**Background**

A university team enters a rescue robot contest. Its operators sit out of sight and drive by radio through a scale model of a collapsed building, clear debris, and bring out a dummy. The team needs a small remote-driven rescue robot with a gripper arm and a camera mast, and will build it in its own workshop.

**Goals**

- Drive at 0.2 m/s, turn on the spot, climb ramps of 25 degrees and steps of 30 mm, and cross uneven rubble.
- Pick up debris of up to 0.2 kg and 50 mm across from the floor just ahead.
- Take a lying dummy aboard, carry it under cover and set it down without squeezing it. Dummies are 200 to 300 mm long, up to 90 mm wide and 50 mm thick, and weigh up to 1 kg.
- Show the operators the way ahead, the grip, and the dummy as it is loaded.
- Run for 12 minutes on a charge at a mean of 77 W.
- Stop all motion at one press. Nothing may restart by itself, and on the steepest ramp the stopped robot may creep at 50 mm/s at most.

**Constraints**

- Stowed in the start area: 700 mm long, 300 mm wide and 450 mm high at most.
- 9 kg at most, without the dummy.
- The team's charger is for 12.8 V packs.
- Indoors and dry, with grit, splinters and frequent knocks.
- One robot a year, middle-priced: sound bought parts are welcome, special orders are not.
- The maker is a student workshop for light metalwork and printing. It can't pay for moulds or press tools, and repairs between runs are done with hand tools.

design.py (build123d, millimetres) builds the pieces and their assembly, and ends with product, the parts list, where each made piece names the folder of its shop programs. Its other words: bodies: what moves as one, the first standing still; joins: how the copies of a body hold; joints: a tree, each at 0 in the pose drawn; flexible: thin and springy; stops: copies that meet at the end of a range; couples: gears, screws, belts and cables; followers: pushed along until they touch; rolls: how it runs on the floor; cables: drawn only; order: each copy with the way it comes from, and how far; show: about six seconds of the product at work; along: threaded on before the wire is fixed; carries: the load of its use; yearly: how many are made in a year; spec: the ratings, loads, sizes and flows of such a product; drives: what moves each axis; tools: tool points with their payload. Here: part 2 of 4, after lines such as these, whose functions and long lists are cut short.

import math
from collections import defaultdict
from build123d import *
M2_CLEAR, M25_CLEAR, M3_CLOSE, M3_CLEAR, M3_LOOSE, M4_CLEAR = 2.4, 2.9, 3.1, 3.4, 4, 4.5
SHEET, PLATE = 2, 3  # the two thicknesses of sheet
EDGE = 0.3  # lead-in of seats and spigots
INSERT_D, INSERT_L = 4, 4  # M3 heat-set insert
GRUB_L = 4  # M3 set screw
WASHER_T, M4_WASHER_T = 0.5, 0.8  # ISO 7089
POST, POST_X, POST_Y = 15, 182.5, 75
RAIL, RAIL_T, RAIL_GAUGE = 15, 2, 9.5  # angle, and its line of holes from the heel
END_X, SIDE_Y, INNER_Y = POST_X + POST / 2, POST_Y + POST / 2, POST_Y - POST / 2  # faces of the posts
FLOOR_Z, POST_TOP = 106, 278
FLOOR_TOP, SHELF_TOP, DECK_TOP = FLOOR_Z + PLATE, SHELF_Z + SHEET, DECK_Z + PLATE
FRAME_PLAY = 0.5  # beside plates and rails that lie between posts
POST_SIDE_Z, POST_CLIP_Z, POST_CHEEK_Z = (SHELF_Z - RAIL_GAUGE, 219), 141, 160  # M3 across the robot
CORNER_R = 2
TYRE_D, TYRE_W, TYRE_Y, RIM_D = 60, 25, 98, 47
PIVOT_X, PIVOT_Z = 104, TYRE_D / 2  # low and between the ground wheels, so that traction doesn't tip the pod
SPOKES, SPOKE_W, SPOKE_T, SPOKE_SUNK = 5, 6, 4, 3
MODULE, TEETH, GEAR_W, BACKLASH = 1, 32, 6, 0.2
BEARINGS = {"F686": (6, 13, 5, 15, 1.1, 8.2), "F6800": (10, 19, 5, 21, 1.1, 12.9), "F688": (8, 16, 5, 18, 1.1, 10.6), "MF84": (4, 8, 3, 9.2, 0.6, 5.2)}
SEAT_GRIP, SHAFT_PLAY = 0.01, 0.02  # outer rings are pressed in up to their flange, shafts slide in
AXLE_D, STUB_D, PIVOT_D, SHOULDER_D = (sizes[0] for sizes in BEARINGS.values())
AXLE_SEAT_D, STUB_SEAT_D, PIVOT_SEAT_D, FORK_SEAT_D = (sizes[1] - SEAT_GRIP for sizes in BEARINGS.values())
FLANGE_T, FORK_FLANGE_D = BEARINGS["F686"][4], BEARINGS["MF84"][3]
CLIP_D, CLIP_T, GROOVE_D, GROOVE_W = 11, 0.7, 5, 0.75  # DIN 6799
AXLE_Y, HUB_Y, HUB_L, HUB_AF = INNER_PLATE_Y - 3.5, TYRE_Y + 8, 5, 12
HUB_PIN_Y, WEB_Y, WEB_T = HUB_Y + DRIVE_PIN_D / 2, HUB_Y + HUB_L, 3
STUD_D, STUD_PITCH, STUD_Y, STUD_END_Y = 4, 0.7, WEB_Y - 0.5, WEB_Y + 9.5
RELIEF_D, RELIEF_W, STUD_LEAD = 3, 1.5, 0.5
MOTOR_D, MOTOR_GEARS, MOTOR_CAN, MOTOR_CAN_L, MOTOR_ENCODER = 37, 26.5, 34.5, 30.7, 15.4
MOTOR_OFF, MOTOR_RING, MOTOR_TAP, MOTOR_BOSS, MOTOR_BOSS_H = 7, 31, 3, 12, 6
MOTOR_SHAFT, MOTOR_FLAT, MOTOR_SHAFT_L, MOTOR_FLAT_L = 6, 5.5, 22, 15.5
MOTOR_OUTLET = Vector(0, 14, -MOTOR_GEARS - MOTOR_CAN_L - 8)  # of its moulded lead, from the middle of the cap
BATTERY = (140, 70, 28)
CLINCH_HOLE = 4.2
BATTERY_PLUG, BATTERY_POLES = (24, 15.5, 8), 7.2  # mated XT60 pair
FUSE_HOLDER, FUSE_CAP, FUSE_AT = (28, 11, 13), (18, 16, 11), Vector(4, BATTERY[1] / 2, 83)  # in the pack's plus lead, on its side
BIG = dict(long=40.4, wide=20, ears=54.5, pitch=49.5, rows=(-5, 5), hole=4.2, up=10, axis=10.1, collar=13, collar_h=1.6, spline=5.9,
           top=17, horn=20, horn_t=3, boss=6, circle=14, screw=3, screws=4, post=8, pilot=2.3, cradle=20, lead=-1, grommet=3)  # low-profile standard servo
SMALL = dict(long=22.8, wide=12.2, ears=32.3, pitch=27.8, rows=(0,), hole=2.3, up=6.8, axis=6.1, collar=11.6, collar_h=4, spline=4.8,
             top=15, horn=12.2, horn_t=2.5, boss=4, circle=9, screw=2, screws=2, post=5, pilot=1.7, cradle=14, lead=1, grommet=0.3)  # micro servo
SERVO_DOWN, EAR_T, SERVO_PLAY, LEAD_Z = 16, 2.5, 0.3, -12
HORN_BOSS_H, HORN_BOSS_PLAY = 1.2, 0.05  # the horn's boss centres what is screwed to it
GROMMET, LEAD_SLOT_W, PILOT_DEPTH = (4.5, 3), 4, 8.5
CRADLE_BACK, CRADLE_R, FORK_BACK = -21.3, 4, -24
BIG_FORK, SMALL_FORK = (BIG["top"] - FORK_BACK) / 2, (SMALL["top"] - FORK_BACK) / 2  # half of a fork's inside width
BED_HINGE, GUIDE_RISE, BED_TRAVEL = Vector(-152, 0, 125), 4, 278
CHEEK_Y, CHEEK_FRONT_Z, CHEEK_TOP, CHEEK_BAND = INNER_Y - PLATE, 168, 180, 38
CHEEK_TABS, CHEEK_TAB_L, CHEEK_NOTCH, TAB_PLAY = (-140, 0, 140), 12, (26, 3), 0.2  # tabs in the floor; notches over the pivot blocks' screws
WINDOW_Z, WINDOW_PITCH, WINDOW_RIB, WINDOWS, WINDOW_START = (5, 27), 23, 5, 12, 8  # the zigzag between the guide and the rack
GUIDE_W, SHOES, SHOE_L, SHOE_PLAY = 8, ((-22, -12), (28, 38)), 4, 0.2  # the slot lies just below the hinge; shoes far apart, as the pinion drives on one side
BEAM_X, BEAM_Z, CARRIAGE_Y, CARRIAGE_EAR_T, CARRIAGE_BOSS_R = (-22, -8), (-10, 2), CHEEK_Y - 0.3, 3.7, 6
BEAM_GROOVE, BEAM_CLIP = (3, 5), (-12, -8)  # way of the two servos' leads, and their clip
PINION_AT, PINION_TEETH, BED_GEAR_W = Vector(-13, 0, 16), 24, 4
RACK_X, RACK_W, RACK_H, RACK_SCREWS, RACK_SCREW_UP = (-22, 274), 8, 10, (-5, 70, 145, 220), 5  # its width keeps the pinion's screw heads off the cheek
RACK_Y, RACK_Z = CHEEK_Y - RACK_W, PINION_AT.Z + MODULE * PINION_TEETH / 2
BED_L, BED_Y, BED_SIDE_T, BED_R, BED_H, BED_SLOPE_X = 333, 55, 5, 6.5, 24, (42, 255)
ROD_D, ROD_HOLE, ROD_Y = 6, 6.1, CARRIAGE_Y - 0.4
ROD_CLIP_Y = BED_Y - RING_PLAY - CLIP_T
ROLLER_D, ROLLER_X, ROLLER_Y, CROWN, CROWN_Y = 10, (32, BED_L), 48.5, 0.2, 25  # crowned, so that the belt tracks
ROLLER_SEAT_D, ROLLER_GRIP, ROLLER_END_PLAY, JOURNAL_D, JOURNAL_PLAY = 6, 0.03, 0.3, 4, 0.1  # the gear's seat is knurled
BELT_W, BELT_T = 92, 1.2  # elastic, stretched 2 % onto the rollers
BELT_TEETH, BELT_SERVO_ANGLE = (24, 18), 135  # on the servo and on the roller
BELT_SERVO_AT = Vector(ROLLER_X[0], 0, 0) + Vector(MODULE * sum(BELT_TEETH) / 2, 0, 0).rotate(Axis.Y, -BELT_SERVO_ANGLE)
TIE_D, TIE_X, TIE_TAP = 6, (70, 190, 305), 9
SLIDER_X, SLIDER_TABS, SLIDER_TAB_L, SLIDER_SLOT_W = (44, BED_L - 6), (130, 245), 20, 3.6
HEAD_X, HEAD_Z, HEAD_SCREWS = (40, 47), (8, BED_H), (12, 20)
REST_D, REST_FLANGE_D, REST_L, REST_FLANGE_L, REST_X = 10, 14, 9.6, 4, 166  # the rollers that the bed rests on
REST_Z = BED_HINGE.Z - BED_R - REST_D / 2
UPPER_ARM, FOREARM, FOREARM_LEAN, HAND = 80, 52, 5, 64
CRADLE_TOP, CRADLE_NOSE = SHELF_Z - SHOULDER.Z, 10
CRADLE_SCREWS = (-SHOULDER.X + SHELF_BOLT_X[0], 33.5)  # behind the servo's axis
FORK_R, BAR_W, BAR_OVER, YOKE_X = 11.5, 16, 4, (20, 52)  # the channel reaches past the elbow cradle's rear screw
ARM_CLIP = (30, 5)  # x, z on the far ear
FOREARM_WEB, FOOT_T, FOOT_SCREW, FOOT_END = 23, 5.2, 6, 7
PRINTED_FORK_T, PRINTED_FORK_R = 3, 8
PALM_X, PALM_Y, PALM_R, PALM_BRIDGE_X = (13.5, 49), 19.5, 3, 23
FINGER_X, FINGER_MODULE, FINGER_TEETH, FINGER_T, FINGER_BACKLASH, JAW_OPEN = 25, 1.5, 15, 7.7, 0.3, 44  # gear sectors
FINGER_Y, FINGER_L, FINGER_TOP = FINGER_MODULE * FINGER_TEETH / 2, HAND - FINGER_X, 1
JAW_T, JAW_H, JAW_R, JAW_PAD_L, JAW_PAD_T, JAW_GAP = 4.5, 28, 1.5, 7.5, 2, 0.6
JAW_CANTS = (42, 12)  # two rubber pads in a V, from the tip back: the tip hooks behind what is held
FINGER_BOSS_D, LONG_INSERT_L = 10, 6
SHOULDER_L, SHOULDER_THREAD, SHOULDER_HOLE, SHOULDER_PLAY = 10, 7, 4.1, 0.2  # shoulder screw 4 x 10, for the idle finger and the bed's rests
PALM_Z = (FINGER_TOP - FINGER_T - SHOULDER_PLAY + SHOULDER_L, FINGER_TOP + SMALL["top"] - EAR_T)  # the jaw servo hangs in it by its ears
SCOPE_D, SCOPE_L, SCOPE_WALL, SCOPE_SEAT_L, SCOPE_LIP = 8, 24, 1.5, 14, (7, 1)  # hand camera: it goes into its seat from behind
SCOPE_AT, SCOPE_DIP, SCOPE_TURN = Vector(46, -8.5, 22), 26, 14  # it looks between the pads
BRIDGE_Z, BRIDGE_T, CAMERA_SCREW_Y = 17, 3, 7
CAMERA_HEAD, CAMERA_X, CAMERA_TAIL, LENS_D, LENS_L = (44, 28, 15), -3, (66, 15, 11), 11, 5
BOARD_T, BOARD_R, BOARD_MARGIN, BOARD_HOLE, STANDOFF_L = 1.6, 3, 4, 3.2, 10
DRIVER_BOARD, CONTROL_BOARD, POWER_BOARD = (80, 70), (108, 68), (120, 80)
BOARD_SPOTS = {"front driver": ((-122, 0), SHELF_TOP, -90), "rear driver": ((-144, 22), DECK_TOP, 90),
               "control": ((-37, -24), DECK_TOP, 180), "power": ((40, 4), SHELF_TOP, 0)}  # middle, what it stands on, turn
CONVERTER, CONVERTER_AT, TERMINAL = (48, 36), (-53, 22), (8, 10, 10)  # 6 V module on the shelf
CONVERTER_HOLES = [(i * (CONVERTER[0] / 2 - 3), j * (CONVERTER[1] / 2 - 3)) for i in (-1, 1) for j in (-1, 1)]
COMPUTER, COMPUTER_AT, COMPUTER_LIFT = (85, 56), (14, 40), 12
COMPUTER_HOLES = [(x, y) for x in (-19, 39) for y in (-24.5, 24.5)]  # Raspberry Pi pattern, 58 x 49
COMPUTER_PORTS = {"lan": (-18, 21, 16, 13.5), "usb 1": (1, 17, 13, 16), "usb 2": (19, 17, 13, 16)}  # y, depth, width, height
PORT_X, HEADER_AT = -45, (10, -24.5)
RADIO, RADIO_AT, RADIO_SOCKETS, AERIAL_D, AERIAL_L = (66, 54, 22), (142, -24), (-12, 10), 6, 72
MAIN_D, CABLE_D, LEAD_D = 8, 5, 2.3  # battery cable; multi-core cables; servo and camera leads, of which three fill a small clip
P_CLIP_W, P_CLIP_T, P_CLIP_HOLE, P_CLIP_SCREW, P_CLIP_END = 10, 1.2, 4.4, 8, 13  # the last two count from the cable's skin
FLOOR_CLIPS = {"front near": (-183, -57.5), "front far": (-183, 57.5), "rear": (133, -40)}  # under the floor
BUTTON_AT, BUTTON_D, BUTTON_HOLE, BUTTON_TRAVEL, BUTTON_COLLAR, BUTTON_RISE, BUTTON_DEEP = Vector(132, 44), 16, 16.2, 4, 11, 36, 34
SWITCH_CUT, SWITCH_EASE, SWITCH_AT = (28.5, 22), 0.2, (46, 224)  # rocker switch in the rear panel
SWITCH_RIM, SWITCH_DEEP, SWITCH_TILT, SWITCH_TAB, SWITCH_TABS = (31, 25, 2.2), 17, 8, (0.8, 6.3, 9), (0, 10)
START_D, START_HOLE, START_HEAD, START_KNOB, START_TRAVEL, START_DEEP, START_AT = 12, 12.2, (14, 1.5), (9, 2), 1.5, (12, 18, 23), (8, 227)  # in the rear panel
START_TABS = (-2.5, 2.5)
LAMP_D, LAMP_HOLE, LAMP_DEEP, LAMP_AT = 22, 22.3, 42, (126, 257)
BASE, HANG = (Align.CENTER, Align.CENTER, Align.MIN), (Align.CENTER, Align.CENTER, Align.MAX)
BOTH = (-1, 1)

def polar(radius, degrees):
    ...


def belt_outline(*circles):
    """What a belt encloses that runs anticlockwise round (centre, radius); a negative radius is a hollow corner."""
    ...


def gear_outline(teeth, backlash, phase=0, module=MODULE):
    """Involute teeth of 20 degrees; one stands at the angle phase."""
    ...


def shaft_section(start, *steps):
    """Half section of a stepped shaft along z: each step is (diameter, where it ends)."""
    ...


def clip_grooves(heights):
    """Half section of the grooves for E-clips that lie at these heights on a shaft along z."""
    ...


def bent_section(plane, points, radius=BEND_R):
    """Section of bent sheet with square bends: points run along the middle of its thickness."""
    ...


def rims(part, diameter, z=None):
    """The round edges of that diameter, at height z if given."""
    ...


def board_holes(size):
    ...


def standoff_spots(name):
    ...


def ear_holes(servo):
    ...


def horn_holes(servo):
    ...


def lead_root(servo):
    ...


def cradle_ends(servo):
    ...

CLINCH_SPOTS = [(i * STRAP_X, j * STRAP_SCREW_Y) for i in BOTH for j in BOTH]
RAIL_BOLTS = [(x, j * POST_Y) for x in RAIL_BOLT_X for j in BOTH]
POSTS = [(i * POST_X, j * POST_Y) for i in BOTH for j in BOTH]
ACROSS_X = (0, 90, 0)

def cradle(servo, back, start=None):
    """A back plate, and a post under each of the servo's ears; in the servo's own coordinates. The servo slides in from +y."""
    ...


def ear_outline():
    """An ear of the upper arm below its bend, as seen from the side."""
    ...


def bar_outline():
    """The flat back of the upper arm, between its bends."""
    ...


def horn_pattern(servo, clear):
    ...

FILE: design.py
def make_upper_arm():
    """x runs from the shoulder to the elbow; the horn is at +y, the bearing at -y."""
    y, z, low = BIG_FORK + SHEET / 2, CRADLE_TOP + SHEET / 2, FORK_R
    with BuildPart() as arm:
        extrude(bent_section(Plane.YZ.offset(YOKE_X[0]), [(-y, low), (-y, z), (y, z), (y, low)]), amount=YOKE_X[1] - YOKE_X[0], dir=(1, 0, 0))
        extrude(Plane.XY.offset(CRADLE_TOP) * bar_outline(), amount=SHEET, dir=(0, 0, 1))
        with Locations(*[(UPPER_ARM - x, 0) for x in CRADLE_SCREWS]):
            Hole(M3_CLEAR / 2)
        for k in BOTH:
            extrude(Plane.XZ.offset(-k * BIG_FORK) * ear_outline(), amount=SHEET, dir=(0, k, 0))
        extrude(Plane.XZ * horn_pattern(BIG, M3_CLEAR), amount=2 * BIG_FORK, dir=(0, 1, 0), mode=Mode.SUBTRACT)
        with Locations(Location((0, 0, 0), (-90, 0, 0))):
            Cylinder(FORK_SEAT_D / 2, 2 * BIG_FORK, align=HANG, mode=Mode.SUBTRACT)
        chamfer(min(rims(arm, FORK_SEAT_D), key=lambda rim: rim.arc_center.Y), EDGE)
        with Locations(Location((ARM_CLIP[0], 0, ARM_CLIP[1]), (-90, 0, 0))):
            Cylinder(M3_CLEAR / 2, 2 * BIG_FORK, align=HANG, mode=Mode.SUBTRACT)
    return arm.part


def make_forearm():
    """x runs from the elbow to the wrist; the horn is at +y, the bearing at -y."""
    x, y = FOREARM_WEB + SHEET / 2, BIG_FORK + SHEET / 2
    with BuildPart() as arm:
        extrude(bent_section(Plane.XY, [(0, -y), (x, -y), (x, y), (0, y)]), amount=FORK_R, both=True)
        with Locations(*[Location((0, k * y, 0), (90, 0, 0)) for k in BOTH]):
            Cylinder(FORK_R, SHEET)
        extrude(Plane.XZ * horn_pattern(BIG, M3_CLEAR), amount=2 * BIG_FORK, dir=(0, 1, 0), mode=Mode.SUBTRACT)
        with Locations(Location((0, 0, 0), (-90, 0, 0))):
            Cylinder(FORK_SEAT_D / 2, 2 * BIG_FORK, align=HANG, mode=Mode.SUBTRACT)
        chamfer(min(rims(arm, FORK_SEAT_D), key=lambda rim: rim.arc_center.Y), EDGE)
        with Locations(*[Location((x, k * FOOT_SCREW, 0), ACROSS_X) for k in BOTH]):
            Hole(M3_CLEAR / 2)
    return arm.part


def printed_fork(side_view):
    """Two cheeks about y for a micro servo: the horn is at +y, the bearing at -y."""
    outside = SMALL_FORK + PRINTED_FORK_T
    with BuildPart() as fork:
        for k in BOTH:
            extrude(Plane.XZ.offset(-k * SMALL_FORK) * side_view, amount=PRINTED_FORK_T, dir=(0, k, 0))
        extrude(Plane.XZ * horn_pattern(SMALL, M2_CLEAR), amount=outside, dir=(0, 1, 0), mode=Mode.SUBTRACT)
        with Locations(Location((0, -outside, 0), (90, 0, 0))):
            CounterBoreHole(FORK_SEAT_D / 2, FORK_FLANGE_D / 2 + 0.4, PRINTED_FORK_T - SHEET, PRINTED_FORK_T)
        chamfer(min(rims(fork, FORK_SEAT_D), key=lambda rim: rim.arc_center.Y), EDGE)
    return fork.part


JAW_SERVO = Plane((FINGER_X, FINGER_Y, PALM_Z[1] + EAR_T), x_dir=(-1, 0, 0), z_dir=(0, 0, -1))
SCOPE = Plane(SCOPE_AT, x_dir=polar(1, 90 + SCOPE_TURN), z_dir=Vector(1, 0, 0).rotate(Axis.Y, SCOPE_DIP).rotate(Axis.Z, SCOPE_TURN))


def make_palm():
    """x runs from the wrist to the finger tips."""
    (back, front), (low, high), seat_r = PALM_X, PALM_Z, SCOPE_D / 2 + SCOPE_WALL
    seat_end = polar(SCOPE_SEAT_L, 180 - SCOPE_DIP)
    with BuildPart() as palm:
        with BuildSketch(Plane.XY.offset(low)) as plan:
            with Locations((back, 0)):
                Rectangle(front - back, 2 * PALM_Y, align=(Align.MIN, Align.CENTER))
            fillet(plan.vertices().group_by(Axis.X)[-1], PALM_R)
        extrude(amount=high - low)
        add(printed_fork(belt_outline(((0, 0), PRINTED_FORK_R), ((PALM_BRIDGE_X - 2, low + 2), 2), ((PALM_BRIDGE_X - 2, high - 2), 2), ((back - 2, high - 2), 2))))
        with BuildSketch(Plane(SCOPE_AT, x_dir=polar(1, SCOPE_TURN), z_dir=polar(1, SCOPE_TURN - 90))):  # web under the camera's seat
            Polygon((-1, -1), (seat_end.X, seat_end.Y - 1), (seat_end.X, high - SCOPE_AT.Z - 1), (-4, high - SCOPE_AT.Z - 1), align=None)
        extrude(amount=seat_r / 2, both=True)
        with Locations(SCOPE.offset(SCOPE_LIP[1])):
            Cylinder(seat_r, SCOPE_SEAT_L + SCOPE_LIP[1], align=HANG)
            Hole(SCOPE_LIP[0] / 2, SCOPE_L)
        with Locations(SCOPE):
            Cylinder(SCOPE_D / 2 + 0.1, SCOPE_L, align=HANG, mode=Mode.SUBTRACT)
        with Locations(JAW_SERVO):
            with Locations((SMALL["axis"] - SMALL["long"] / 2, 0)):
                Box(SMALL["long"] + 2 * SERVO_PLAY, SMALL["wide"] + 2 * SERVO_PLAY, SMALL["top"], align=BASE, mode=Mode.SUBTRACT)
            with Locations(*[(*spot, EAR_T) for spot in ear_holes(SMALL)]):
                Cylinder(SMALL["pilot"] / 2, PILOT_DEPTH, align=BASE, mode=Mode.SUBTRACT)
        with Locations((FINGER_X, -FINGER_Y, low)):
            Cylinder(INSERT_D / 2, LONG_INSERT_L + 2, align=BASE, mode=Mode.SUBTRACT)
    return palm.part


def jaw_faces(side):
    """The faces that a finger's two pads are glued to, from the tip back: x runs along each, y up, z into the finger."""
    corner, faces = Vector(FINGER_L, side * (JAW_GAP / 2 - FINGER_Y), JAW_H / 2 - FINGER_T), []
    for cant in JAW_CANTS:
        inward, back = polar(1, side * (90 - cant)), polar(1, 180 - side * cant)
        faces.append(Plane(corner + inward * JAW_PAD_T + back * JAW_PAD_L / 2, x_dir=back * side, z_dir=inward))
        corner += back * JAW_PAD_L
    return faces


def finger(side, phase):
    """It turns about z and points along x; side is the side of the hand that it stands on. Its gear's top lies at z = 0."""
    root, half_tooth, (tip, heel) = FINGER_MODULE * (FINGER_TEETH / 2 - 1.25), 180 / FINGER_TEETH, jaw_faces(side)
    sector = [polar(2 * FINGER_Y, -side * a) for a in (90 - half_tooth - phase, 110, 90 + 5 * half_tooth + phase)]
    spot = lambda face, back, deep: tuple(face.from_local_coords((side * back, 0, deep)))[:2]
    mitre = lambda deep: spot(tip, JAW_PAD_L / 2 + (JAW_PAD_T + deep) * math.tan(math.radians((JAW_CANTS[0] - JAW_CANTS[1]) / 2)), deep)
    inside, outside = ([spot(heel, JAW_PAD_L / 2, deep), mitre(deep), spot(tip, -JAW_PAD_L / 2, deep)] for deep in (0, JAW_T))
    with BuildPart() as part:
        with BuildSketch():
            add(gear_outline(FINGER_TEETH, FINGER_BACKLASH, -side * (90 + phase), FINGER_MODULE))
            Polygon((0, 0), *sector[::-side], align=None, mode=Mode.INTERSECT)
            Circle(root)
            Polygon(*[(0, side * (2 - root)), *inside[:2], outside[1], (0, side * (root - 1))][::side], align=None)
        extrude(amount=-FINGER_T)
        with BuildSketch(Plane.XY.offset(-FINGER_T)) as jaw:
            Polygon(*(inside + outside[::-1])[::side], align=None)
            fillet(jaw.vertices().sort_by(Axis.X)[-1], JAW_R)
        extrude(amount=JAW_H)
    return part.part


def make_driven_finger():
    with BuildPart() as part:
        add(finger(1, 0))
        extrude(horn_pattern(SMALL, M2_CLEAR), amount=-FINGER_T, mode=Mode.SUBTRACT)
    return part.part


def make_idle_finger():
    with BuildPart() as part:
        add(finger(-1, 180 / FINGER_TEETH))
        Cylinder(FINGER_BOSS_D / 2, PALM_Z[0] - SHOULDER_PLAY - FINGER_TOP, align=BASE)
        Hole(SHOULDER_HOLE / 2)
    return part.part


def make_jaw_pad():
    with BuildPart() as pad:
        Box(JAW_PAD_L, JAW_H, JAW_PAD_T, align=BASE)
    return pad.part


def make_camera_fork():
    with BuildPart() as fork:
        top = BRIDGE_Z + BRIDGE_T
        add(printed_fork(belt_outline(((0, 0), PRINTED_FORK_R), *[((k * (PRINTED_FORK_R - 1), top - 1), 1) for k in (1, -1)])))
        with Locations((0, 0, BRIDGE_Z)):
            Box(2 * PRINTED_FORK_R - 2, 2 * SMALL_FORK, BRIDGE_T, align=BASE)
        with Locations(*[(0, k * CAMERA_SCREW_Y, top) for k in BOTH]):
            Hole(M3_CLEAR / 2, BRIDGE_T)
    return fork.part



def on_guide(along, up):
    """A place on a cheek, as x and height."""
    return Vector(BED_HINGE.X, BED_HINGE.Z) + Vector(along, up).rotate(Axis.Z, GUIDE_RISE)


def make_cheek():
    """x is the robot's, y the height above the ground. It stands on the floor against the posts, and its slot guides the carriage."""
    rise, (low, high) = math.radians(GUIDE_RISE), WINDOW_Z
    knees = [on_guide((z - on_guide(0, CHEEK_BAND).Y) / math.sin(rise), CHEEK_BAND) for z in (CHEEK_TOP, CHEEK_FRONT_Z)]
    with BuildSketch() as window:
        Polygon((-WINDOW_PITCH + WINDOW_RIB, (low - high) / 2), (WINDOW_PITCH - WINDOW_RIB, (low - high) / 2), (0, (high - low) / 2), align=None)
        fillet(window.vertices(), 1)
    with BuildPart() as cheek:
        with BuildSketch():
            Polygon((-END_X, FLOOR_TOP), (END_X, FLOOR_TOP), (END_X, CHEEK_TOP), *knees, (-END_X, CHEEK_FRONT_Z), align=None)
            with Locations(*[(x, FLOOR_TOP) for x in CHEEK_TABS]):
                Rectangle(CHEEK_TAB_L, 2 * PLATE)
            with Locations(*[(k * PIVOT_X, FLOOR_TOP) for k in BOTH]):
                RectangleRounded(CHEEK_NOTCH[0], 2 * CHEEK_NOTCH[1], CORNER_R, mode=Mode.SUBTRACT)
            with Locations(Location(on_guide(SHOES[0][0], -GUIDE_W), GUIDE_RISE)):
                Rectangle(BED_TRAVEL + SHOES[1][1] - SHOES[0][0], GUIDE_W, align=Align.MIN, mode=Mode.SUBTRACT)
            with Locations(*[Location(on_guide(WINDOW_START + k * WINDOW_PITCH, (low + high) / 2), GUIDE_RISE + 180 * k) for k in range(WINDOWS)]):
                add(window.sketch, mode=Mode.SUBTRACT)
        extrude(amount=PLATE)
        with Locations(*[(k * POST_X, POST_CHEEK_Z) for k in BOTH], *[on_guide(x, RACK_Z + RACK_SCREW_UP) for x in RACK_SCREWS]):
            Hole(M3_CLEAR / 2)
        with Locations((REST_X, REST_Z)):
            Hole(M3_CLOSE / 2)
    return cheek.part


def rack_gaps():
    pitch, (start, end) = math.pi * MODULE, (x - PINION_AT.X for x in RACK_X)
    return [k * pitch for k in range(math.ceil(start / pitch + 0.5), math.floor(end / pitch - 0.5) + 1)]


def make_rack():
    """Its pitch line is x, its teeth point to +z; the pinion starts in the gap at x = 0."""
    root, (start, end) = -1.25 * MODULE, (x - PINION_AT.X for x in RACK_X)
    half = lambda z: math.pi * MODULE / 4 + BACKLASH / 2 + z * math.tan(math.radians(20))
    flanks = [(x + side * half(z), z) for x in rack_gaps() for side, z in ((-1, MODULE), (-1, root), (1, root), (1, MODULE))]
    with BuildPart() as rack:
        with BuildSketch(Plane.XZ):
            Polygon((start, MODULE - RACK_H), (end, MODULE - RACK_H), (end, MODULE), *flanks[::-1], (start, MODULE), align=None)
        extrude(amount=RACK_W / 2, both=True)
        with Locations(*[Location((x - PINION_AT.X, 0, -RACK_SCREW_UP), (90, 0, 0)) for x in RACK_SCREWS]):
            Hole(1.5)
    return rack.part


def make_rest_roller():
    with BuildPart() as roller:
        revolve(shaft_section(0, (REST_FLANGE_D, REST_FLANGE_L), (REST_D, REST_L)))
        Hole(SHOULDER_HOLE / 2)
        chamfer(rims(roller, SHOULDER_HOLE), EDGE)
    return roller.part


BED_SERVO = Plane(PINION_AT + (0, RACK_Y - BIG["top"], 0), x_dir=(-1, 0, 0), z_dir=(0, 1, 0))
BELT_SERVO = Plane(BELT_SERVO_AT + (0, SMALL["top"] - ROLLER_Y, 0), x_dir=(-1, 0, 0), z_dir=(0, -1, 0))


def make_carriage():
    """The bed's hinge is y; a beam, two ears with the shoes that run in the cheeks, and the cradle of the servo that drives it."""
    (back, front), (low, high), seat = BEAM_X, BEAM_Z, PINION_AT.Z - BIG["wide"] / 2 - SERVO_PLAY
    outer = PINION_AT.X - cradle_ends(BIG)[1]
    with BuildSketch(Plane.XZ) as ear:
        with Locations((back, low)):
            Rectangle(SHOES[1][1] - back, high - low, align=Align.MIN)
        Circle(CARRIAGE_BOSS_R)
        Circle(ROD_HOLE / 2, mode=Mode.SUBTRACT)
    with BuildPart() as carriage:
        with Locations((back, 0, low)):
            Box(front - back, 2 * CARRIAGE_Y, high - low, align=(Align.MIN, Align.CENTER, Align.MIN))
        for k in BOTH:
            extrude(Pos(0, k * CARRIAGE_Y) * ear.sketch, amount=CARRIAGE_EAR_T, dir=(0, -k, 0))
            for start, end in SHOES:
                with Locations(((start + end) / 2, k * (CARRIAGE_Y + SHOE_L / 2), -GUIDE_W / 2)):
                    Box(end - start, SHOE_L, GUIDE_W - 2 * SHOE_PLAY)
        chamfer([e for k in (0, -1) for e in carriage.edges().filter_by(Axis.X).group_by(Axis.Y)[k]], 0.5)
        with Locations(BED_SERVO):
            add(cradle(BIG, CRADLE_BACK))
        with Locations((outer + CRADLE_R, BED_SERVO.origin.Y, 0)):  # foot of the cradle
            Box(front - outer - CRADLE_R, -CRADLE_BACK, seat, align=(Align.MIN, Align.MAX, Align.MIN))
            Box(PINION_AT.X - BIG["axis"] - SERVO_PLAY - outer - CRADLE_R, -CRADLE_BACK, seat + CRADLE_R, align=(Align.MIN, Align.MAX, Align.MIN))
            with Locations((0, -SERVO_DOWN - SERVO_PLAY)):
                Box(front - outer - CRADLE_R, -CRADLE_BACK - SERVO_DOWN - SERVO_PLAY, seat + CRADLE_R, align=(Align.MIN, Align.MAX, Align.MIN))
        with Locations((back, 0, -GUIDE_W / 2)):
            Box(BEAM_GROOVE[0], 2 * INNER_Y, BEAM_GROOVE[1], align=(Align.MIN, Align.MAX, Align.CENTER), mode=Mode.SUBTRACT)
        with Locations((*BEAM_CLIP, high)):
            Hole(INSERT_D / 2, LONG_INSERT_L + 2)
    return carriage.part


def make_hinge_rod():
    with BuildPart() as rod:
        Cylinder(ROD_D / 2, 2 * ROD_Y)
        chamfer(rims(rod, ROD_D), STUD_LEAD)
        revolve(clip_grooves([ROD_CLIP_Y, -ROD_CLIP_Y - CLIP_T]), mode=Mode.SUBTRACT)
    return rod.part


def horn_gear(servo, teeth, clear):
    with BuildPart() as gear:
        extrude(gear_outline(teeth, BACKLASH), amount=BED_GEAR_W)
        extrude(horn_pattern(servo, clear), amount=BED_GEAR_W, mode=Mode.SUBTRACT)
        chamfer(rims(gear, servo["boss"]), EDGE)
    return gear.part


def make_bed_pinion():
    return horn_gear(BIG, PINION_TEETH, M3_CLEAR)


def make_belt_gear():
    return horn_gear(SMALL, BELT_TEETH[0], M2_CLEAR)


def make_roller_gear():
    with BuildPart() as gear:
        extrude(gear_outline(BELT_TEETH[1], BACKLASH), amount=BED_GEAR_W)
        Hole(ROLLER_SEAT_D / 2)
        chamfer(rims(gear, ROLLER_SEAT_D), EDGE)
    return gear.part


def roller_end():
    """One end of a belt roller, as (diameter, distance from its middle), from the journal's tip inward."""
    journal, seat, tip, shoulder = JOURNAL_D - JOURNAL_PLAY, ROLLER_SEAT_D + ROLLER_GRIP, BED_Y + BED_SIDE_T - ROLLER_END_PLAY, BED_Y - ROLLER_END_PLAY
    return [(journal - 2 * EDGE, tip), (journal, tip - EDGE), (journal, shoulder), (seat - 2 * EDGE, shoulder), (seat, shoulder - EDGE), (seat, ROLLER_Y),
            (ROLLER_D - 2 * CROWN, ROLLER_Y), (ROLLER_D, CROWN_Y)]


def make_belt_roller():
    end = [(0, roller_end()[0][1]), *[(d / 2, z) for d, z in roller_end()]]
    with BuildPart() as roller:
        with BuildSketch(Plane.XZ):
            Polygon(*[(r, -z) for r, z in end], *end[::-1], align=None)
        revolve()
    return roller.part


def make_tie_bar():
    with BuildPart() as bar:
        Cylinder(TIE_D / 2, 2 * BED_Y)
        chamfer(rims(bar, TIE_D), EDGE)
        with Locations((0, 0, BED_Y), Location((0, 0, -BED_Y), (180, 0, 0))):
            Hole(1.5, TIE_TAP)
    return bar.part


BED_SCREWS = [*[(x, 0) for x in TIE_X], *[(sum(HEAD_X) / 2, z) for z in HEAD_SCREWS]]


def make_bed_side():
    """The hinge is the origin; x runs to the nose, y up. Its lower edge runs on a rest."""
    with BuildPart() as side:
        with BuildSketch():
            add(belt_outline(((0, 0), BED_R), ((BED_L, 0), BED_R), *[((x, BED_H - BED_R), BED_R) for x in BED_SLOPE_X[::-1]]))
            with Locations(*[(x, ROLLER_D / 2 + TAB_PLAY) for x in SLIDER_TABS]):
                Rectangle(SLIDER_TAB_L + 2 * TAB_PLAY, SLIDER_SLOT_W, align=(Align.CENTER, Align.MAX), mode=Mode.SUBTRACT)
        extrude(amount=BED_SIDE_T)
        Hole(ROD_HOLE / 2)
        with Locations(*[(x, 0) for x in ROLLER_X]):
            Hole(JOURNAL_D / 2)
        with Locations(*BED_SCREWS):
            Hole(M3_CLEAR / 2)
    return side.part


def make_bed_slider():
    """It lies on the tie bars and carries the belt's upper run."""
    with BuildPart() as slider:
        with BuildSketch():
            with Locations((SLIDER_X[0], 0)):
                RectangleRounded(SLIDER_X[1] - SLIDER_X[0], 2 * (BED_Y - TAB_PLAY), 1, align=(Align.MIN, Align.CENTER))
            with Locations(*[(x, 0) for x in SLIDER_TABS]):
                RectangleRounded(SLIDER_TAB_L, 2 * (BED_Y + BED_SIDE_T - FRAME_PLAY), 1)
        extrude(amount=SHEET)
    return slider.part


def make_bed_head():
    """The wall that the dummy is drawn up to, with the cradle of the belt's servo behind it; in the bed's coordinates."""
    with BuildPart() as head:
        with Locations((HEAD_X[0], 0, HEAD_Z[0])):
            Box(HEAD_X[1] - HEAD_X[0], 2 * BED_Y, HEAD_Z[1] - HEAD_Z[0], align=(Align.MIN, Align.CENTER, Align.MIN))
        with Locations(BELT_SERVO):
            add(cradle(SMALL, CRADLE_BACK, BELT_SERVO_AT.X - HEAD_X[0] - 1))
        with Locations(*[Location((sum(HEAD_X) / 2, k * BED_Y, z), (-90 * k, 0, 0)) for k in BOTH for z in HEAD_SCREWS]):
            Hole(INSERT_D / 2, LONG_INSERT_L + 2)
    return head.part


# ---------------------------------------------------------------- boards

def board(size):
    with BuildPart() as pcb:
        with BuildSketch():
            RectangleRounded(*size, BOARD_R)
        extrude(amount=BOARD_T)
        with Locations(*board_holes(size)):
            Hole(BOARD_HOLE / 2)
    return pcb.part


def make_driver_board():
    return board(DRIVER_BOARD)


def make_control_board():
    return board(CONTROL_BOARD)


def make_power_board():
    return board(POWER_BOARD)


# ---------------------------------------------------------------- bought parts

def make_screw(standard, size):
    """Button head, cap head or tapping screw; the head bears on z = 0."""
    d, long = map(float, size.lstrip("M").split("x"))
    across, high, key = {"ISO7380": {2.5: (4.7, 1.4, 1.5), 3: (5.7, 1.65, 2), 4: (7.6, 2.2, 2.5)},
                         "ISO4762": {2: (3.8, 2, 1.5), 3: (5.5, 3, 2.5)}, "TAPPING": {2.2: (4.2, 1.8, 1.5), 2.9: (5.5, 2.4, 2)}}[standard][d]
    with BuildPart() as screw:
        Cylinder(across / 2, high, align=BASE)
        fillet(screw.edges().group_by(Axis.Z)[-1], {"ISO7380": 0.82, "ISO4762": 0.1, "TAPPING": 0.5}[standard] * high)
        Cylinder(d / 2, long, align=HANG)
        chamfer(screw.edges().group_by(Axis.Z)[0], (0.35 if standard == "TAPPING" else 0.12) * d)
        with BuildSketch(Plane.XY.offset(high)):
            RegularPolygon(key / 2, 6, major_radius=False)
        extrude(amount=-0.55 * high, mode=Mode.SUBTRACT)
    return screw.part


def make_set_screw():
    with BuildPart() as screw:
        Cylinder(1.5, GRUB_L, align=HANG)
        chamfer(screw.edges().group_by(Axis.Z)[0], 0.35)
        with BuildSketch():
            RegularPolygon(0.75, 6, major_radius=False)
        extrude(amount=-1.5, mode=Mode.SUBTRACT)
    return screw.part


def make_lock_nut(d):
    flats, body, high = {3: (5.5, 2.4, 4), 4: (7, 3.2, 5)}[d]
    with BuildPart() as nut:
        with BuildSketch():
            RegularPolygon(flats / 2, 6, major_radius=False)
        extrude(amount=body)
        Cylinder(0.47 * flats, high, align=BASE)
        fillet(nut.edges().group_by(Axis.Z)[-1], 0.07 * flats)
        Hole(d / 2)
    return nut.part


def make_ring(bore, outside, high, hanging=False):
    """Washers, spacer sleeves and inserts."""
    with BuildPart() as ring:
        Cylinder(outside / 2, high, align=HANG if hanging else BASE)
        Hole(bore / 2)
    return ring.part


def make_standoff(d, flats, long):
    with BuildPart() as standoff:
        Cylinder(0.59 * flats, long, align=BASE)
        chamfer(standoff.edges().filter_by(GeomType.CIRCLE), 0.08 * flats)
        with BuildSketch():
            RegularPolygon(flats / 2, 6, major_radius=False, rotation=30)
        extrude(amount=long, mode=Mode.INTERSECT)
        Hole(d / 2)
    return standoff.part


def make_clinch_nut():
    with BuildPart() as nut:
        Cylinder(3.15, 1.5, align=BASE)
        Cylinder(CLINCH_HOLE / 2, 0.9, align=HANG)
        Hole(1.5)
    return nut.part


def make_e_clip():
    with BuildPart() as clip:
        with BuildSketch():
            Circle(CLIP_D / 2)
            Circle(GROOVE_D / 2, mode=Mode.SUBTRACT)
            Polygon((0, 2.05), (-1.5, 2.05), (-6, 3.2), (-6, -3.2), (-1.5, -2.05), (0, -2.05), align=None, mode=Mode.SUBTRACT)
        extrude(amount=CLIP_T)
    return clip.part


def make_dowel(d, long):
    with BuildPart() as pin:
        Cylinder(d / 2, long, align=BASE)
        chamfer(rims(pin, d), d / 10)
    return pin.part


def make_shoulder_screw(long, threaded):
    with BuildPart() as screw:
        revolve(shaft_section(0, (SHOULDER_D - SHAFT_PLAY, long), (7, long + 3)))
        Cylinder(1.5, threaded, align=HANG)
        with BuildSketch(Plane.XY.offset(long + 3)):
            RegularPolygon(1, 6, major_radius=False)
        extrude(amount=-1.5, mode=Mode.SUBTRACT)
    return screw.part


def make_belt():
    """In the bed's coordinates."""
    with BuildPart() as belt:
        with BuildSketch(Plane.XZ):
            with Locations((sum(ROLLER_X) / 2, 0)):
                SlotCenterToCenter(ROLLER_X[1] - ROLLER_X[0], ROLLER_D + 2 * BELT_T)
                SlotCenterToCenter(ROLLER_X[1] - ROLLER_X[0], ROLLER_D, mode=Mode.SUBTRACT)
        extrude(amount=BELT_W / 2, both=True)
    return belt.part


def make_inner_ring(size):
    """The flange's underside is z = 0; the bearing goes into its seat at -z."""
    bore, _, wide, _, flange_t, ring = BEARINGS[size]
    with BuildPart() as part:
        with Locations((0, 0, flange_t)):
            Cylinder(ring / 2, wide, align=HANG)
        Hole(bore / 2)
    return part.part


def make_outer_ring(size):
    _, outside, wide, flange, flange_t, ring = BEARINGS[size]
    with BuildPart() as part:
        with Locations((0, 0, flange_t)):
            Cylinder(outside / 2, wide, align=HANG)
            Cylinder(flange / 2, flange_t, align=HANG)
        Hole(ring / 2 + 0.05)
        with Locations((0, 0, flange_t), (0, 0, flange_t - wide)):  # the shields lie below the rings
            Cylinder(0.45 * outside, 0.5, mode=Mode.SUBTRACT)
    return part.part


def make_tyre():
    with BuildPart() as tyre:
        Cylinder(TYRE_D / 2, TYRE_W, align=BASE)
        fillet(tyre.edges().filter_by(GeomType.CIRCLE), 3.5)
        Hole(RIM_D / 2)
    return tyre.part

def make_rim():
    web = WEB_Y - TYRE_Y
    with BuildPart() as rim:
        Cylinder(RIM_D / 2, TYRE_W, align=BASE)
        Hole(RIM_D / 2 - 2.5)
        chamfer(rims(rim, RIM_D - 5, TYRE_W), 1)
        with BuildSketch(Plane.XY.offset(TYRE_W - SPOKE_SUNK)):
            with PolarLocations(RIM_D / 4 + 1, SPOKES):
                Trapezoid(SPOKE_W, RIM_D / 2 - 6, 86, rotation=-90)
        extrude(amount=-SPOKE_T)
        with Locations((0, 0, HUB_Y - TYRE_Y)):
            Cylinder(8.5, TYRE_Y + TYRE_W - HUB_Y - 2, align=BASE)
        with BuildSketch(Plane.XY.offset(web)):
            RegularPolygon(HUB_AF / 2 + 0.05, 6, major_radius=False)
        extrude(amount=-web, mode=Mode.SUBTRACT)
        with Locations((0, 0, web + WEB_T)):
            Cylinder(6, TYRE_W, align=BASE, mode=Mode.SUBTRACT)
        Hole(STUD_D / 2 + 0.1)
    return rim.part


def make_gear_motor():
    """Its face is z = 0, its shaft z; the gearbox's middle lies at -y."""
    with BuildPart() as motor:
        with Locations((0, -MOTOR_OFF, 0)):
            Cylinder(MOTOR_D / 2, MOTOR_GEARS, align=HANG)
            Cylinder(MOTOR_CAN / 2, MOTOR_GEARS + MOTOR_CAN_L, align=HANG)
            with PolarLocations(MOTOR_RING / 2, 6, 30):
                Hole(1.5, MOTOR_TAP + 1)
        fillet(motor.edges().group_by(Axis.Z)[0], 2)
        Cylinder(MOTOR_BOSS / 2, MOTOR_BOSS_H, align=BASE)
        Cylinder(MOTOR_SHAFT / 2 + 0.03, 2 * MOTOR_BOSS_H, mode=Mode.SUBTRACT)
    return motor.part


def make_motor_encoder():
    """About the can's middle; the lead leaves at +y."""
    with BuildPart() as cap:
        with Locations((0, 0, -MOTOR_GEARS - MOTOR_CAN_L)):
            Cylinder(MOTOR_CAN / 2 - 2, MOTOR_ENCODER, align=HANG)
        fillet(cap.edges().group_by(Axis.Z)[0], 1.5)
        with Locations(MOTOR_OUTLET):
            Box(15, 6, 6)
    return cap.part


def make_motor_shaft():
    with BuildPart() as shaft:
        with Locations((0, 0, MOTOR_SHAFT_L)):
            Cylinder(MOTOR_SHAFT / 2, MOTOR_SHAFT_L + MOTOR_BOSS_H - 0.1, align=HANG)
        chamfer(shaft.edges().group_by(Axis.Z)[-1], 0.4)
        with Locations((MOTOR_FLAT - MOTOR_SHAFT / 2, 0, MOTOR_SHAFT_L)):
            Box(MOTOR_SHAFT, MOTOR_SHAFT, MOTOR_FLAT_L, align=(Align.MIN, Align.CENTER, Align.MAX), mode=Mode.SUBTRACT)
    return shaft.part


def make_servo_case(servo):
    middle = servo["axis"] - servo["long"] / 2
    with BuildPart() as case:
        with BuildSketch(Plane.XY.offset(-SERVO_DOWN)):
            with Locations((middle, 0)):
                RectangleRounded(servo["long"], servo["wide"], 1)
        extrude(amount=SERVO_DOWN + servo["up"])
        with BuildSketch():
            with Locations((middle, 0)):
                RectangleRounded(servo["ears"], servo["wide"], 1.5)
            with Locations(*ear_holes(servo)):
                Circle(servo["hole"] / 2, mode=Mode.SUBTRACT)
        extrude(amount=EAR_T)
        with BuildSketch(Plane.XY.offset(servo["up"])):  # covers over the last two gears
            Circle(servo["collar"] / 2)
            with Locations((-0.6 * servo["collar"], 0)):
                Circle(servo["wide"] / 4)
        extrude(amount=servo["collar_h"])
        with Locations((0, 0, servo["up"] + servo["collar_h"])):
            Hole(servo["spline"] / 2 + 0.05, 3)
        with Locations(lead_root(servo)):
            Box(2 * servo["grommet"], *GROMMET)
    return case.part


def make_servo_output(servo):
    """The splined shaft with its round metal horn."""
    foot = servo["up"] + servo["collar_h"]
    with BuildPart() as output:
        with Locations((0, 0, servo["top"])):
            Cylinder(servo["horn"] / 2, servo["horn_t"], align=HANG)
            Cylinder(servo["spline"] / 2 + 1.2, servo["top"] - foot - 0.4, align=HANG)
            Cylinder(servo["spline"] / 2, servo["top"] - foot + 2.9, align=HANG)
            with Locations(*horn_holes(servo)):
                Hole(servo["screw"] / 2, servo["horn_t"])
        with Locations((0, 0, servo["top"])):
            Cylinder((servo["boss"] - HORN_BOSS_PLAY) / 2, HORN_BOSS_H, align=BASE)
        chamfer(output.edges().group_by(Axis.Z)[-1], EDGE)
        with BuildSketch(Plane.XY.offset(servo["top"] + HORN_BOSS_H)):  # socket of the sunk horn screw
            RegularPolygon(servo["screw"] / 3, 6, major_radius=False)
        extrude(amount=-1.2, mode=Mode.SUBTRACT)
    return output.part


def make_mast_camera():
    """It looks along +x; its lead leaves the tail."""
    with BuildPart() as camera:
        with Locations((CAMERA_X, 0, 0)):
            Box(*CAMERA_HEAD, align=BASE)
        fillet(camera.edges().filter_by(Axis.X), 4)
        with BuildSketch(Plane.YZ.offset(CAMERA_X - CAMERA_HEAD[0] / 2)):
            RectangleRounded(*CAMERA_TAIL[1:], 4, align=(Align.CENTER, Align.MIN))
        extrude(amount=-CAMERA_TAIL[0])
        with Locations(Location((CAMERA_X + CAMERA_HEAD[0] / 2 + LENS_L, 0, CAMERA_HEAD[2] / 2), ACROSS_X)):
            Cylinder(LENS_D / 2, LENS_L, align=HANG)
            Hole(LENS_D / 2 - 1.5, 1.5)
        with Locations(*[(0, k * CAMERA_SCREW_Y) for k in BOTH]):
            Cylinder(1.5, 6, align=BASE, mode=Mode.SUBTRACT)
    return camera.part


def make_hand_camera():
    with BuildPart() as camera:
        Cylinder(SCOPE_D / 2, SCOPE_L, align=HANG)
        Hole(SCOPE_D / 4, 0.8)
    return camera.part


def make_battery():
    with BuildPart() as battery:
        Box(*BATTERY, align=BASE)
        fillet(battery.edges(), 3)
    return battery.part


def make_computer_board():
    with BuildPart() as pcb:
        with BuildSketch():
            RectangleRounded(*COMPUTER, BOARD_R)
        extrude(amount=BOARD_T)
        with Locations(*COMPUTER_HOLES):
            Hole(1.35)
    return pcb.part


def make_computer_ports():
    with BuildPart() as ports:
        for y, deep, wide, high in COMPUTER_PORTS.values():
            with Locations((PORT_X, y, BOARD_T)):
                Box(deep, wide, high, align=(Align.MIN, Align.CENTER, Align.MIN))
            with Locations((PORT_X, y, BOARD_T + high / 2)):
                Box(8, wide - 2, high - 3, mode=Mode.SUBTRACT)
        with Locations((PORT_X + 12, 0, BOARD_T)):  # the sockets' common shield
            Box(3, 40, 1, align=BASE)
    return ports.part


def make_computer_header():
    with BuildPart() as header:
        with Locations((*HEADER_AT, BOARD_T)):
            Box(50.8, 5, 8.5, align=BASE)
    return header.part


def make_computer_sink():
    with BuildPart() as sink:
        with Locations((12, -4, BOARD_T)):
            Box(17, 17, 4, align=BASE)
            with GridLocations(0, 4, 1, 5):
                Box(17, 1, 11, align=BASE)
    return sink.part


def make_wireless_unit():
    with BuildPart() as unit:
        with BuildSketch():
            RectangleRounded(*RADIO[:2], 6)
        extrude(amount=RADIO[2])
        fillet(unit.edges().group_by(Axis.Z)[-1], 3)
        with Locations((-RADIO[0] / 2, RADIO_SOCKETS[0], RADIO[2] / 2)):  # network socket
            Box(8, 12, 10, mode=Mode.SUBTRACT)
        with Locations((-RADIO[0] / 2, RADIO_SOCKETS[1], RADIO[2] / 2)):  # supply socket
            Box(8, 9, 4, mode=Mode.SUBTRACT)
    return unit.part


def make_wireless_aerial():
    with BuildPart() as aerial:
        Cylinder(AERIAL_D / 2 + 1, AERIAL_D + 3, align=BASE)
        with Locations(Location((0, 0, AERIAL_D - 1), (0, -90, 0))):
            Cylinder(AERIAL_D / 2, AERIAL_L, align=BASE)
        fillet(aerial.edges().group_by(Axis.X)[0], 2)
    return aerial.part


def make_cable_clip(d):
    """The cable runs along y, the screw is at +x."""
    r = d / 2 + P_CLIP_T
    with BuildPart() as clip:
        with BuildSketch(Plane.XZ):
            with Locations((0, r)):
                Circle(r)
            Rectangle(d / 2 + P_CLIP_END, 2 * P_CLIP_T, align=Align.MIN)
            with Locations((0, r)):
                Circle(d / 2 + 0.05, mode=Mode.SUBTRACT)
        extrude(amount=P_CLIP_W / 2, both=True)
        fillet(clip.edges().filter_by(Axis.Z).group_by(Axis.X)[-1], 0.4 * P_CLIP_W)
        with Locations((d / 2 + P_CLIP_SCREW, 0)):
            Hole(P_CLIP_HOLE / 2)
    return clip.part


def make_battery_plug():
    with BuildPart() as plug:
        Box(*BATTERY_PLUG)
        chamfer(plug.edges().filter_by(Axis.X).group_by(Axis.Y)[0], 2)  # its key
    return plug.part


def make_fuse_holder():
    """Its back is y = 0, its wires run along x; the cap pulls off toward +y."""
    with BuildPart() as holder:
        Box(*FUSE_HOLDER, align=(Align.CENTER, Align.MIN, Align.CENTER))
        with Locations((0, FUSE_HOLDER[1])):
            Box(*FUSE_CAP, align=(Align.CENTER, Align.MIN, Align.CENTER))
        fillet(holder.edges().filter_by(Axis.Y), 2)
    return holder.part


def make_converter_board():
    with BuildPart() as pcb:
        with BuildSketch():
            RectangleRounded(*CONVERTER, 1)
        extrude(amount=BOARD_T)
        with Locations(*CONVERTER_HOLES):
            Hole(1.35)
    return pcb.part


def make_converter_parts():
    """Choke, capacitors, and a terminal block at each end: in at +x, out at -x."""
    with BuildPart() as parts:
        with Locations((0, 0, BOARD_T)):
            Box(CONVERTER[0] - 2, 10, 1.5, align=BASE)
            Box(13, 13, 7, align=BASE)
            with GridLocations(22, 15, 2, 2):
                Cylinder(4, 10, align=BASE)
            with GridLocations(CONVERTER[0] - TERMINAL[0], 0, 2, 1):
                Box(*TERMINAL, align=BASE)
    return parts.part


def make_start_body():
    (head_d, head_h), (barrel, block, tabs) = START_HEAD, START_DEEP
    with BuildPart() as body:
        Cylinder(head_d / 2, head_h, align=BASE)
        chamfer(body.edges().sort_by(Axis.Z)[-1], 0.8)
        Cylinder(START_D / 2, barrel, align=HANG)
        Cylinder(START_D / 2 - 1, block, align=HANG)
        with Locations(*[(x, 0, 0) for x in START_TABS]):
            Box(0.5, 2.2, tabs, align=HANG)
        with Locations((0, 0, head_h)):
            Hole(START_KNOB[0] / 2 + 0.1, 2.6 + START_TRAVEL)
    return body.part


def make_start_knob():
    with BuildPart() as knob:
        with Locations((0, 0, START_HEAD[1] + START_KNOB[1])):
            Cylinder(START_KNOB[0] / 2, 2.5 + START_KNOB[1], align=HANG)
        fillet(knob.edges().sort_by(Axis.Z)[-1], 0.25)
    return knob.part


def make_start_nut():
    with BuildPart() as nut:
        with BuildSketch(Plane.XY.offset(-SHEET)):
            RegularPolygon(START_HEAD[0] / 2, 6, major_radius=False)
            Circle(START_D / 2, mode=Mode.SUBTRACT)
        extrude(amount=-3)
    return nut.part


def make_button_body():
    with BuildPart() as body:
        Cylinder(10, BUTTON_COLLAR, align=BASE)
        fillet(body.edges().group_by(Axis.Z)[-1], 1.2)
        Cylinder(BUTTON_D / 2, 9.5, align=HANG)
        with Locations((0, 0, BUTTON_COLLAR)):
            Hole(6.7, BUTTON_TRAVEL + 5)
    return body.part


def make_button_head():
    with BuildPart() as head:
        with Locations((0, 0, BUTTON_RISE)):
            Cone(12.5, 16, 18, align=HANG)
        fillet(head.edges().group_by(Axis.Z)[-1], 3)
        fillet(head.edges().group_by(Axis.Z)[0], 1.5)
        with Locations((0, 0, BUTTON_COLLAR - 5)):
            Cylinder(6.6, 14, align=BASE)
    return head.part


def make_button_contacts():
    with BuildPart() as contacts:
        with Locations((0, 0, -9.5)):
            Box(20, 20, 6, align=HANG)
            Box(17.5, 17.8, 18.5, align=HANG)
        with Locations((0, 0, -BUTTON_DEEP)):
            with GridLocations(0, 8, 1, 2):
                Box(2.8, 0.5, 6, align=BASE)
    return contacts.part


def make_switch_housing():
    (long, wide), end = SWITCH_CUT, SWITCH_CUT[0] / 2 - 0.2
    with BuildPart() as housing:
        Box(*SWITCH_RIM, align=BASE)
        fillet(housing.edges().filter_by(Axis.Z), 1)
        chamfer(housing.edges().group_by(Axis.Z)[-1], 0.5)
        Box(long - 0.3, wide - 0.3, SWITCH_DEEP, align=HANG)
        with BuildSketch(Plane.XZ):  # snap wedges
            Polygon((end, -0.8), (end + 0.75, -3.4), (end, -0.65 * SWITCH_DEEP), align=None)
            mirror(about=Plane.YZ)
        extrude(amount=0.22 * wide, both=True)
        with Locations((0, 0, -5.6)):  # well for the rocker
            Box(long - 2.3, wide - 1.7, SWITCH_DEEP, align=BASE, mode=Mode.SUBTRACT)
        with Locations(Location((0, 0, SWITCH_RIM[2] / 2), (90, 0, 0))):
            Cylinder(0.65, wide - 0.8, mode=Mode.SUBTRACT)
        with Locations(*[(x, 0, -SWITCH_DEEP) for x in SWITCH_TABS]):
            Box(*SWITCH_TAB, align=HANG)
            with Locations(Location((0, 0, -0.6 * SWITCH_TAB[2]), ACROSS_X)):
                Cylinder(0.9, 2, mode=Mode.SUBTRACT)
    return housing.part


def make_switch_rocker():
    r, top, slope = SWITCH_CUT[0] / 2 - 1.3, SWITCH_RIM[2] / 2 + 0.3, math.tan(math.radians(SWITCH_TILT))
    with BuildPart() as level:
        with BuildSketch(Plane.XZ):
            Circle(r)
            Polygon((0, top), (r, top + r * slope), (r, -2), (-r, -2), (-r, top + r * slope), align=None, mode=Mode.INTERSECT)
        extrude(amount=SWITCH_CUT[1] / 2 - 1, both=True)
        Cylinder(0.6, SWITCH_CUT[1] - 0.9, rotation=(90, 0, 0))
    with BuildPart() as rocker:
        with Locations(Location((0, 0, SWITCH_RIM[2] / 2), (0, -SWITCH_TILT, 0))):
            add(level.part)
    return rocker.part


def make_lamp_body():
    with BuildPart() as body:
        Cylinder(14.5, 3, align=BASE)
        Cylinder(LAMP_D / 2, LAMP_DEEP, align=HANG)
        with Locations((0, 0, 3)):
            Hole(LAMP_D / 2 - 2, 6)
    return body.part


def make_lamp_lens():
    with BuildPart() as lens:
        with Locations((0, 0, 3)):
            Cylinder(13.5, 9, align=BASE)
            Cylinder(LAMP_D / 2 - 2, 5, align=HANG)
        fillet(lens.edges().group_by(Axis.Z)[-1], 3.6)
    return lens.part


def make_panel_nut(d, outside, high, panel):
    """It lies behind a panel whose face is z = 0."""
    with BuildPart() as nut:
        with Locations((0, 0, -panel)):
            Cylinder(outside / 2, high, align=HANG)
            with PolarLocations(outside / 2 + 0.3, 12):
                Cylinder(1, high, align=HANG, mode=Mode.SUBTRACT)
        Hole(d / 2)
    return nut.part


# ---------------------------------------------------------------- where each copy stands, and the order of assembly

PLACES, BODIES, JOINS, ORDER = defaultdict(list), defaultdict(list, frame=[]), [], []
JOINTS, COUPLES, FOLLOWERS, DRIVES, END_STOPS, GROUND_WHEELS, LOOPS = [], [], [], [], [], [], {}
X, Y, Z = Vector(1, 0, 0), Vector(0, 1, 0), Vector(0, 0, 1)


def at(origin, z=Z, x=None):
    """A place whose z (and x) point that way."""
    return Plane(Vector(origin), x_dir=x, z_dir=z).location


def way(place, axis=Z):
    return (place * Location(axis)).position - place.position


def copy(piece, place, body="frame"):
    PLACES[piece].append(place)
    BODIES[body].append(name := f"{piece}-{len(PLACES[piece])}")
    return name


def put(steps, names, side=None, travel=30):
    """One step of the assembly: these copies come from that side."""
    names = [names] if isinstance(names, str) else names
    steps.append({"put": names} | ({"from": tuple(side), "travel": travel} if side else {}))
    return names


def add_one(steps, piece, place, side=None, travel=30, body="frame"):
    return put(steps, copy(piece, place, body), side, travel)[0]


def add_all(steps, piece, places, travel=30, body="frame"):
    """Like parts that each come along their own +z, such as screws."""
    return put(steps, [copy(piece, place, body) for place in places], way(places[0]), travel)


def group(steps, name, parts, side, travel):
    steps.append({"group": name, "steps": parts})
    put(steps, "@" + name, side, travel)


def fork_on(steps, name, parts, servo_place, side, travel):
    """A fork comes from that side, a little off its place, and is then pushed onto the horn's boss."""
    steps.append({"group": name, "steps": parts})
    steps.append({"put": ["@" + name], "path": [tuple(way(servo_place) * (HORN_BOSS_H + 0.5)), tuple(side * travel)]})


def washered(steps, screw, places, travel=14, body="frame"):
    """Screws with an M3 washer, where the head would bear on plastic."""
    add_all(steps, "Washer M3", places, travel, body)
    add_all(steps, screw, [place * Location((0, 0, WASHER_T)) for place in places], travel, body)


def bolt(steps, screw, spots, head_z, nut_z, fit=add_all):
    """Upright M3 bolts with lock nuts."""
    up = Z if head_z > nut_z else -Z
    fit(steps, screw, [at(Vector(s) + Z * head_z, up) for s in spots], 20)
    add_all(steps, "Lock nut M3", [at(Vector(s) + Z * nut_z, -up) for s in spots], 8)


def clip(steps, name, d, spot, up, toward, screw, through=None, body="frame"):
    """A P-clip on the face at spot, with its loop toward that side. through: the thickness ahead of its nut, if it has one."""
    place = at(Vector(spot) + toward * (d / 2 + P_CLIP_SCREW), up, -toward)
    LOOPS[name] = place * Location((0, 0, d / 2 + P_CLIP_T))
    add_one(steps, f"Cable clip {d}", place, up, 14, body)  # it is opened again to lay its cables
    washered(steps, screw, [at(Vector(spot) + up * 2 * P_CLIP_T, up)], 16, body)
    if through:
        add_all(steps, "Lock nut M3", [at(Vector(spot) - up * through, -up)], 8, body)


def bearing(steps, size, place, seat, seat_body, shaft_body):
    rings = [copy(f"Bearing {size} outer ring", place, seat_body), copy(f"Bearing {size} inner ring", place, shaft_body)]
    put(steps, rings, way(place), 12 if size == "MF84" else 32)
    JOINS.append([rings[0], seat, "press"])
    return rings[1]


def inserts(steps, holder, places, body, piece="Insert M3x4"):
    JOINS.extend([name, holder, "press"] for name in add_all(steps, piece, places, 8, body))  # knurled and melted in


def hinge(name, on, moves, point, axis, **more):
    JOINTS.append({"name": name, "type": "hinge", "on": on, "moves": moves, "at": tuple(point), "axis": tuple(axis), **more})


def mount_board(steps, name, piece, thickness):
    middle, level, turn = BOARD_SPOTS[name]
    spots = [s + Z * level for s in standoff_spots(name)]
    add_all(steps, "Standoff M3", [at(s) for s in spots], 12)
    below = [at(s - Z * thickness, -Z) for s in spots]
    if level == DECK_TOP:
        washered(steps, "Screw M3x8, nylon patch", below)
    else:
        add_all(steps, "Screw M3x6, thread lock", below, 10)
    add_one(steps, piece, place := Location((*middle, level + STANDOFF_L), (0, 0, turn)), Z, 20)
    add_all(steps, "Screw M3x6, thread lock", [at(s + Z * (STANDOFF_L + BOARD_T)) for s in spots], 10)
    return place


def mount_servo(steps, servo, place, holder_body, moving_body, horn_x, kind=None, hung=False):
    """Slides a servo into its cradle, or hangs it in a pocket by its ears; horn_x is the x of the piece on its horn."""
    usual, screw, fit = ("Standard", "Tapping screw 2.9", washered) if servo is BIG else ("Micro", "Tapping screw 2.2", add_all)
    pair = [copy(f"{kind or usual} servo case", place, holder_body), copy(f"{kind or usual} servo output", at(place.position, way(place), horn_x), moving_body)]
    put(steps, pair, -way(place) if hung else way(place, Y), 24)
    fit(steps, screw, [place * (at(spot, -Z) if hung else at((*spot, EAR_T))) for spot in ear_holes(servo)], 22, holder_body)
    return pair


def screw_to_horn(steps, servo, place, horn_x, screw, thickness, body):
    horn = at(place.position, way(place), horn_x)
    add_all(steps, screw, [horn * Location(spot + Z * (servo["top"] + thickness)) for spot in horn_holes(servo)], 12, body)


def fork_bearing(steps, place, fork, holder_body, body):
    """It is pressed into the bare fork, on the bench."""
    bearing(steps, "MF84", place * at((0, 0, FORK_BACK - SHEET), -Z), fork, body, holder_body)


def close_fork(steps, servo, place, horn_x, holder_body, body):
    """Screws a fork to the horn, and passes a shoulder screw through the bearing in its other cheek."""
    screw, cheek = ("Screw M3x5, thread lock", SHEET) if servo is BIG else ("Screw M2x6, thread lock", PRINTED_FORK_T)
    screw_to_horn(steps, servo, place, horn_x, screw, cheek, body)
    add_all(steps, "Shoulder screw 4x6, thread lock", [place * at((0, 0, CRADLE_BACK), -Z)], 14, holder_body)


def servo_drive(name, on, moves, point, axis, limits, pair, peak, speed):
    hinge(name, on, moves, point, axis, **({"range": limits} if limits else {}))
    DRIVES.append({"joint": name, "by": pair, "rated": round(peak / 3, 2), "peak": peak, "speed": speed, "brake": False})


def build_chassis():
    floor = add_one(ORDER, "Floor", at((0, 0, FLOOR_Z)))
    JOINS.extend([nut, floor, "press"] for nut in add_all(ORDER, "Clinch nut", [at((*s, FLOOR_TOP)) for s in CLINCH_SPOTS], 5))
    put(ORDER, [copy("Side rail", at((0, j * (SIDE_Y + RAIL_T), FLOOR_Z - RAIL_T), Z, X * -j)) for j in BOTH], -Z)
    bolt(ORDER, "Screw M3x10", RAIL_BOLTS[:-1], FLOOR_Z - RAIL_T, FLOOR_TOP)
    clip(ORDER, "battery", MAIN_D, (*RAIL_BOLTS[-1], FLOOR_Z - RAIL_T), -Z, Y, "Screw M3x14", RAIL_T + PLATE)
    for (name, spot), d, toward in zip(FLOOR_CLIPS.items(), (CABLE_D, CABLE_D, 2 * CABLE_D), (Y, -Y, X)):
        clip(ORDER, name, d, (*spot, FLOOR_Z), -Z, toward, "Screw M3x12", PLATE)
    add_all(ORDER, "Post", [at((*s, FLOOR_TOP)) for s in POSTS])
    add_all(ORDER, "Screw M4x12, thread lock", [at((*s, FLOOR_Z - RAIL_T), -Z) for s in POSTS])
    return floor
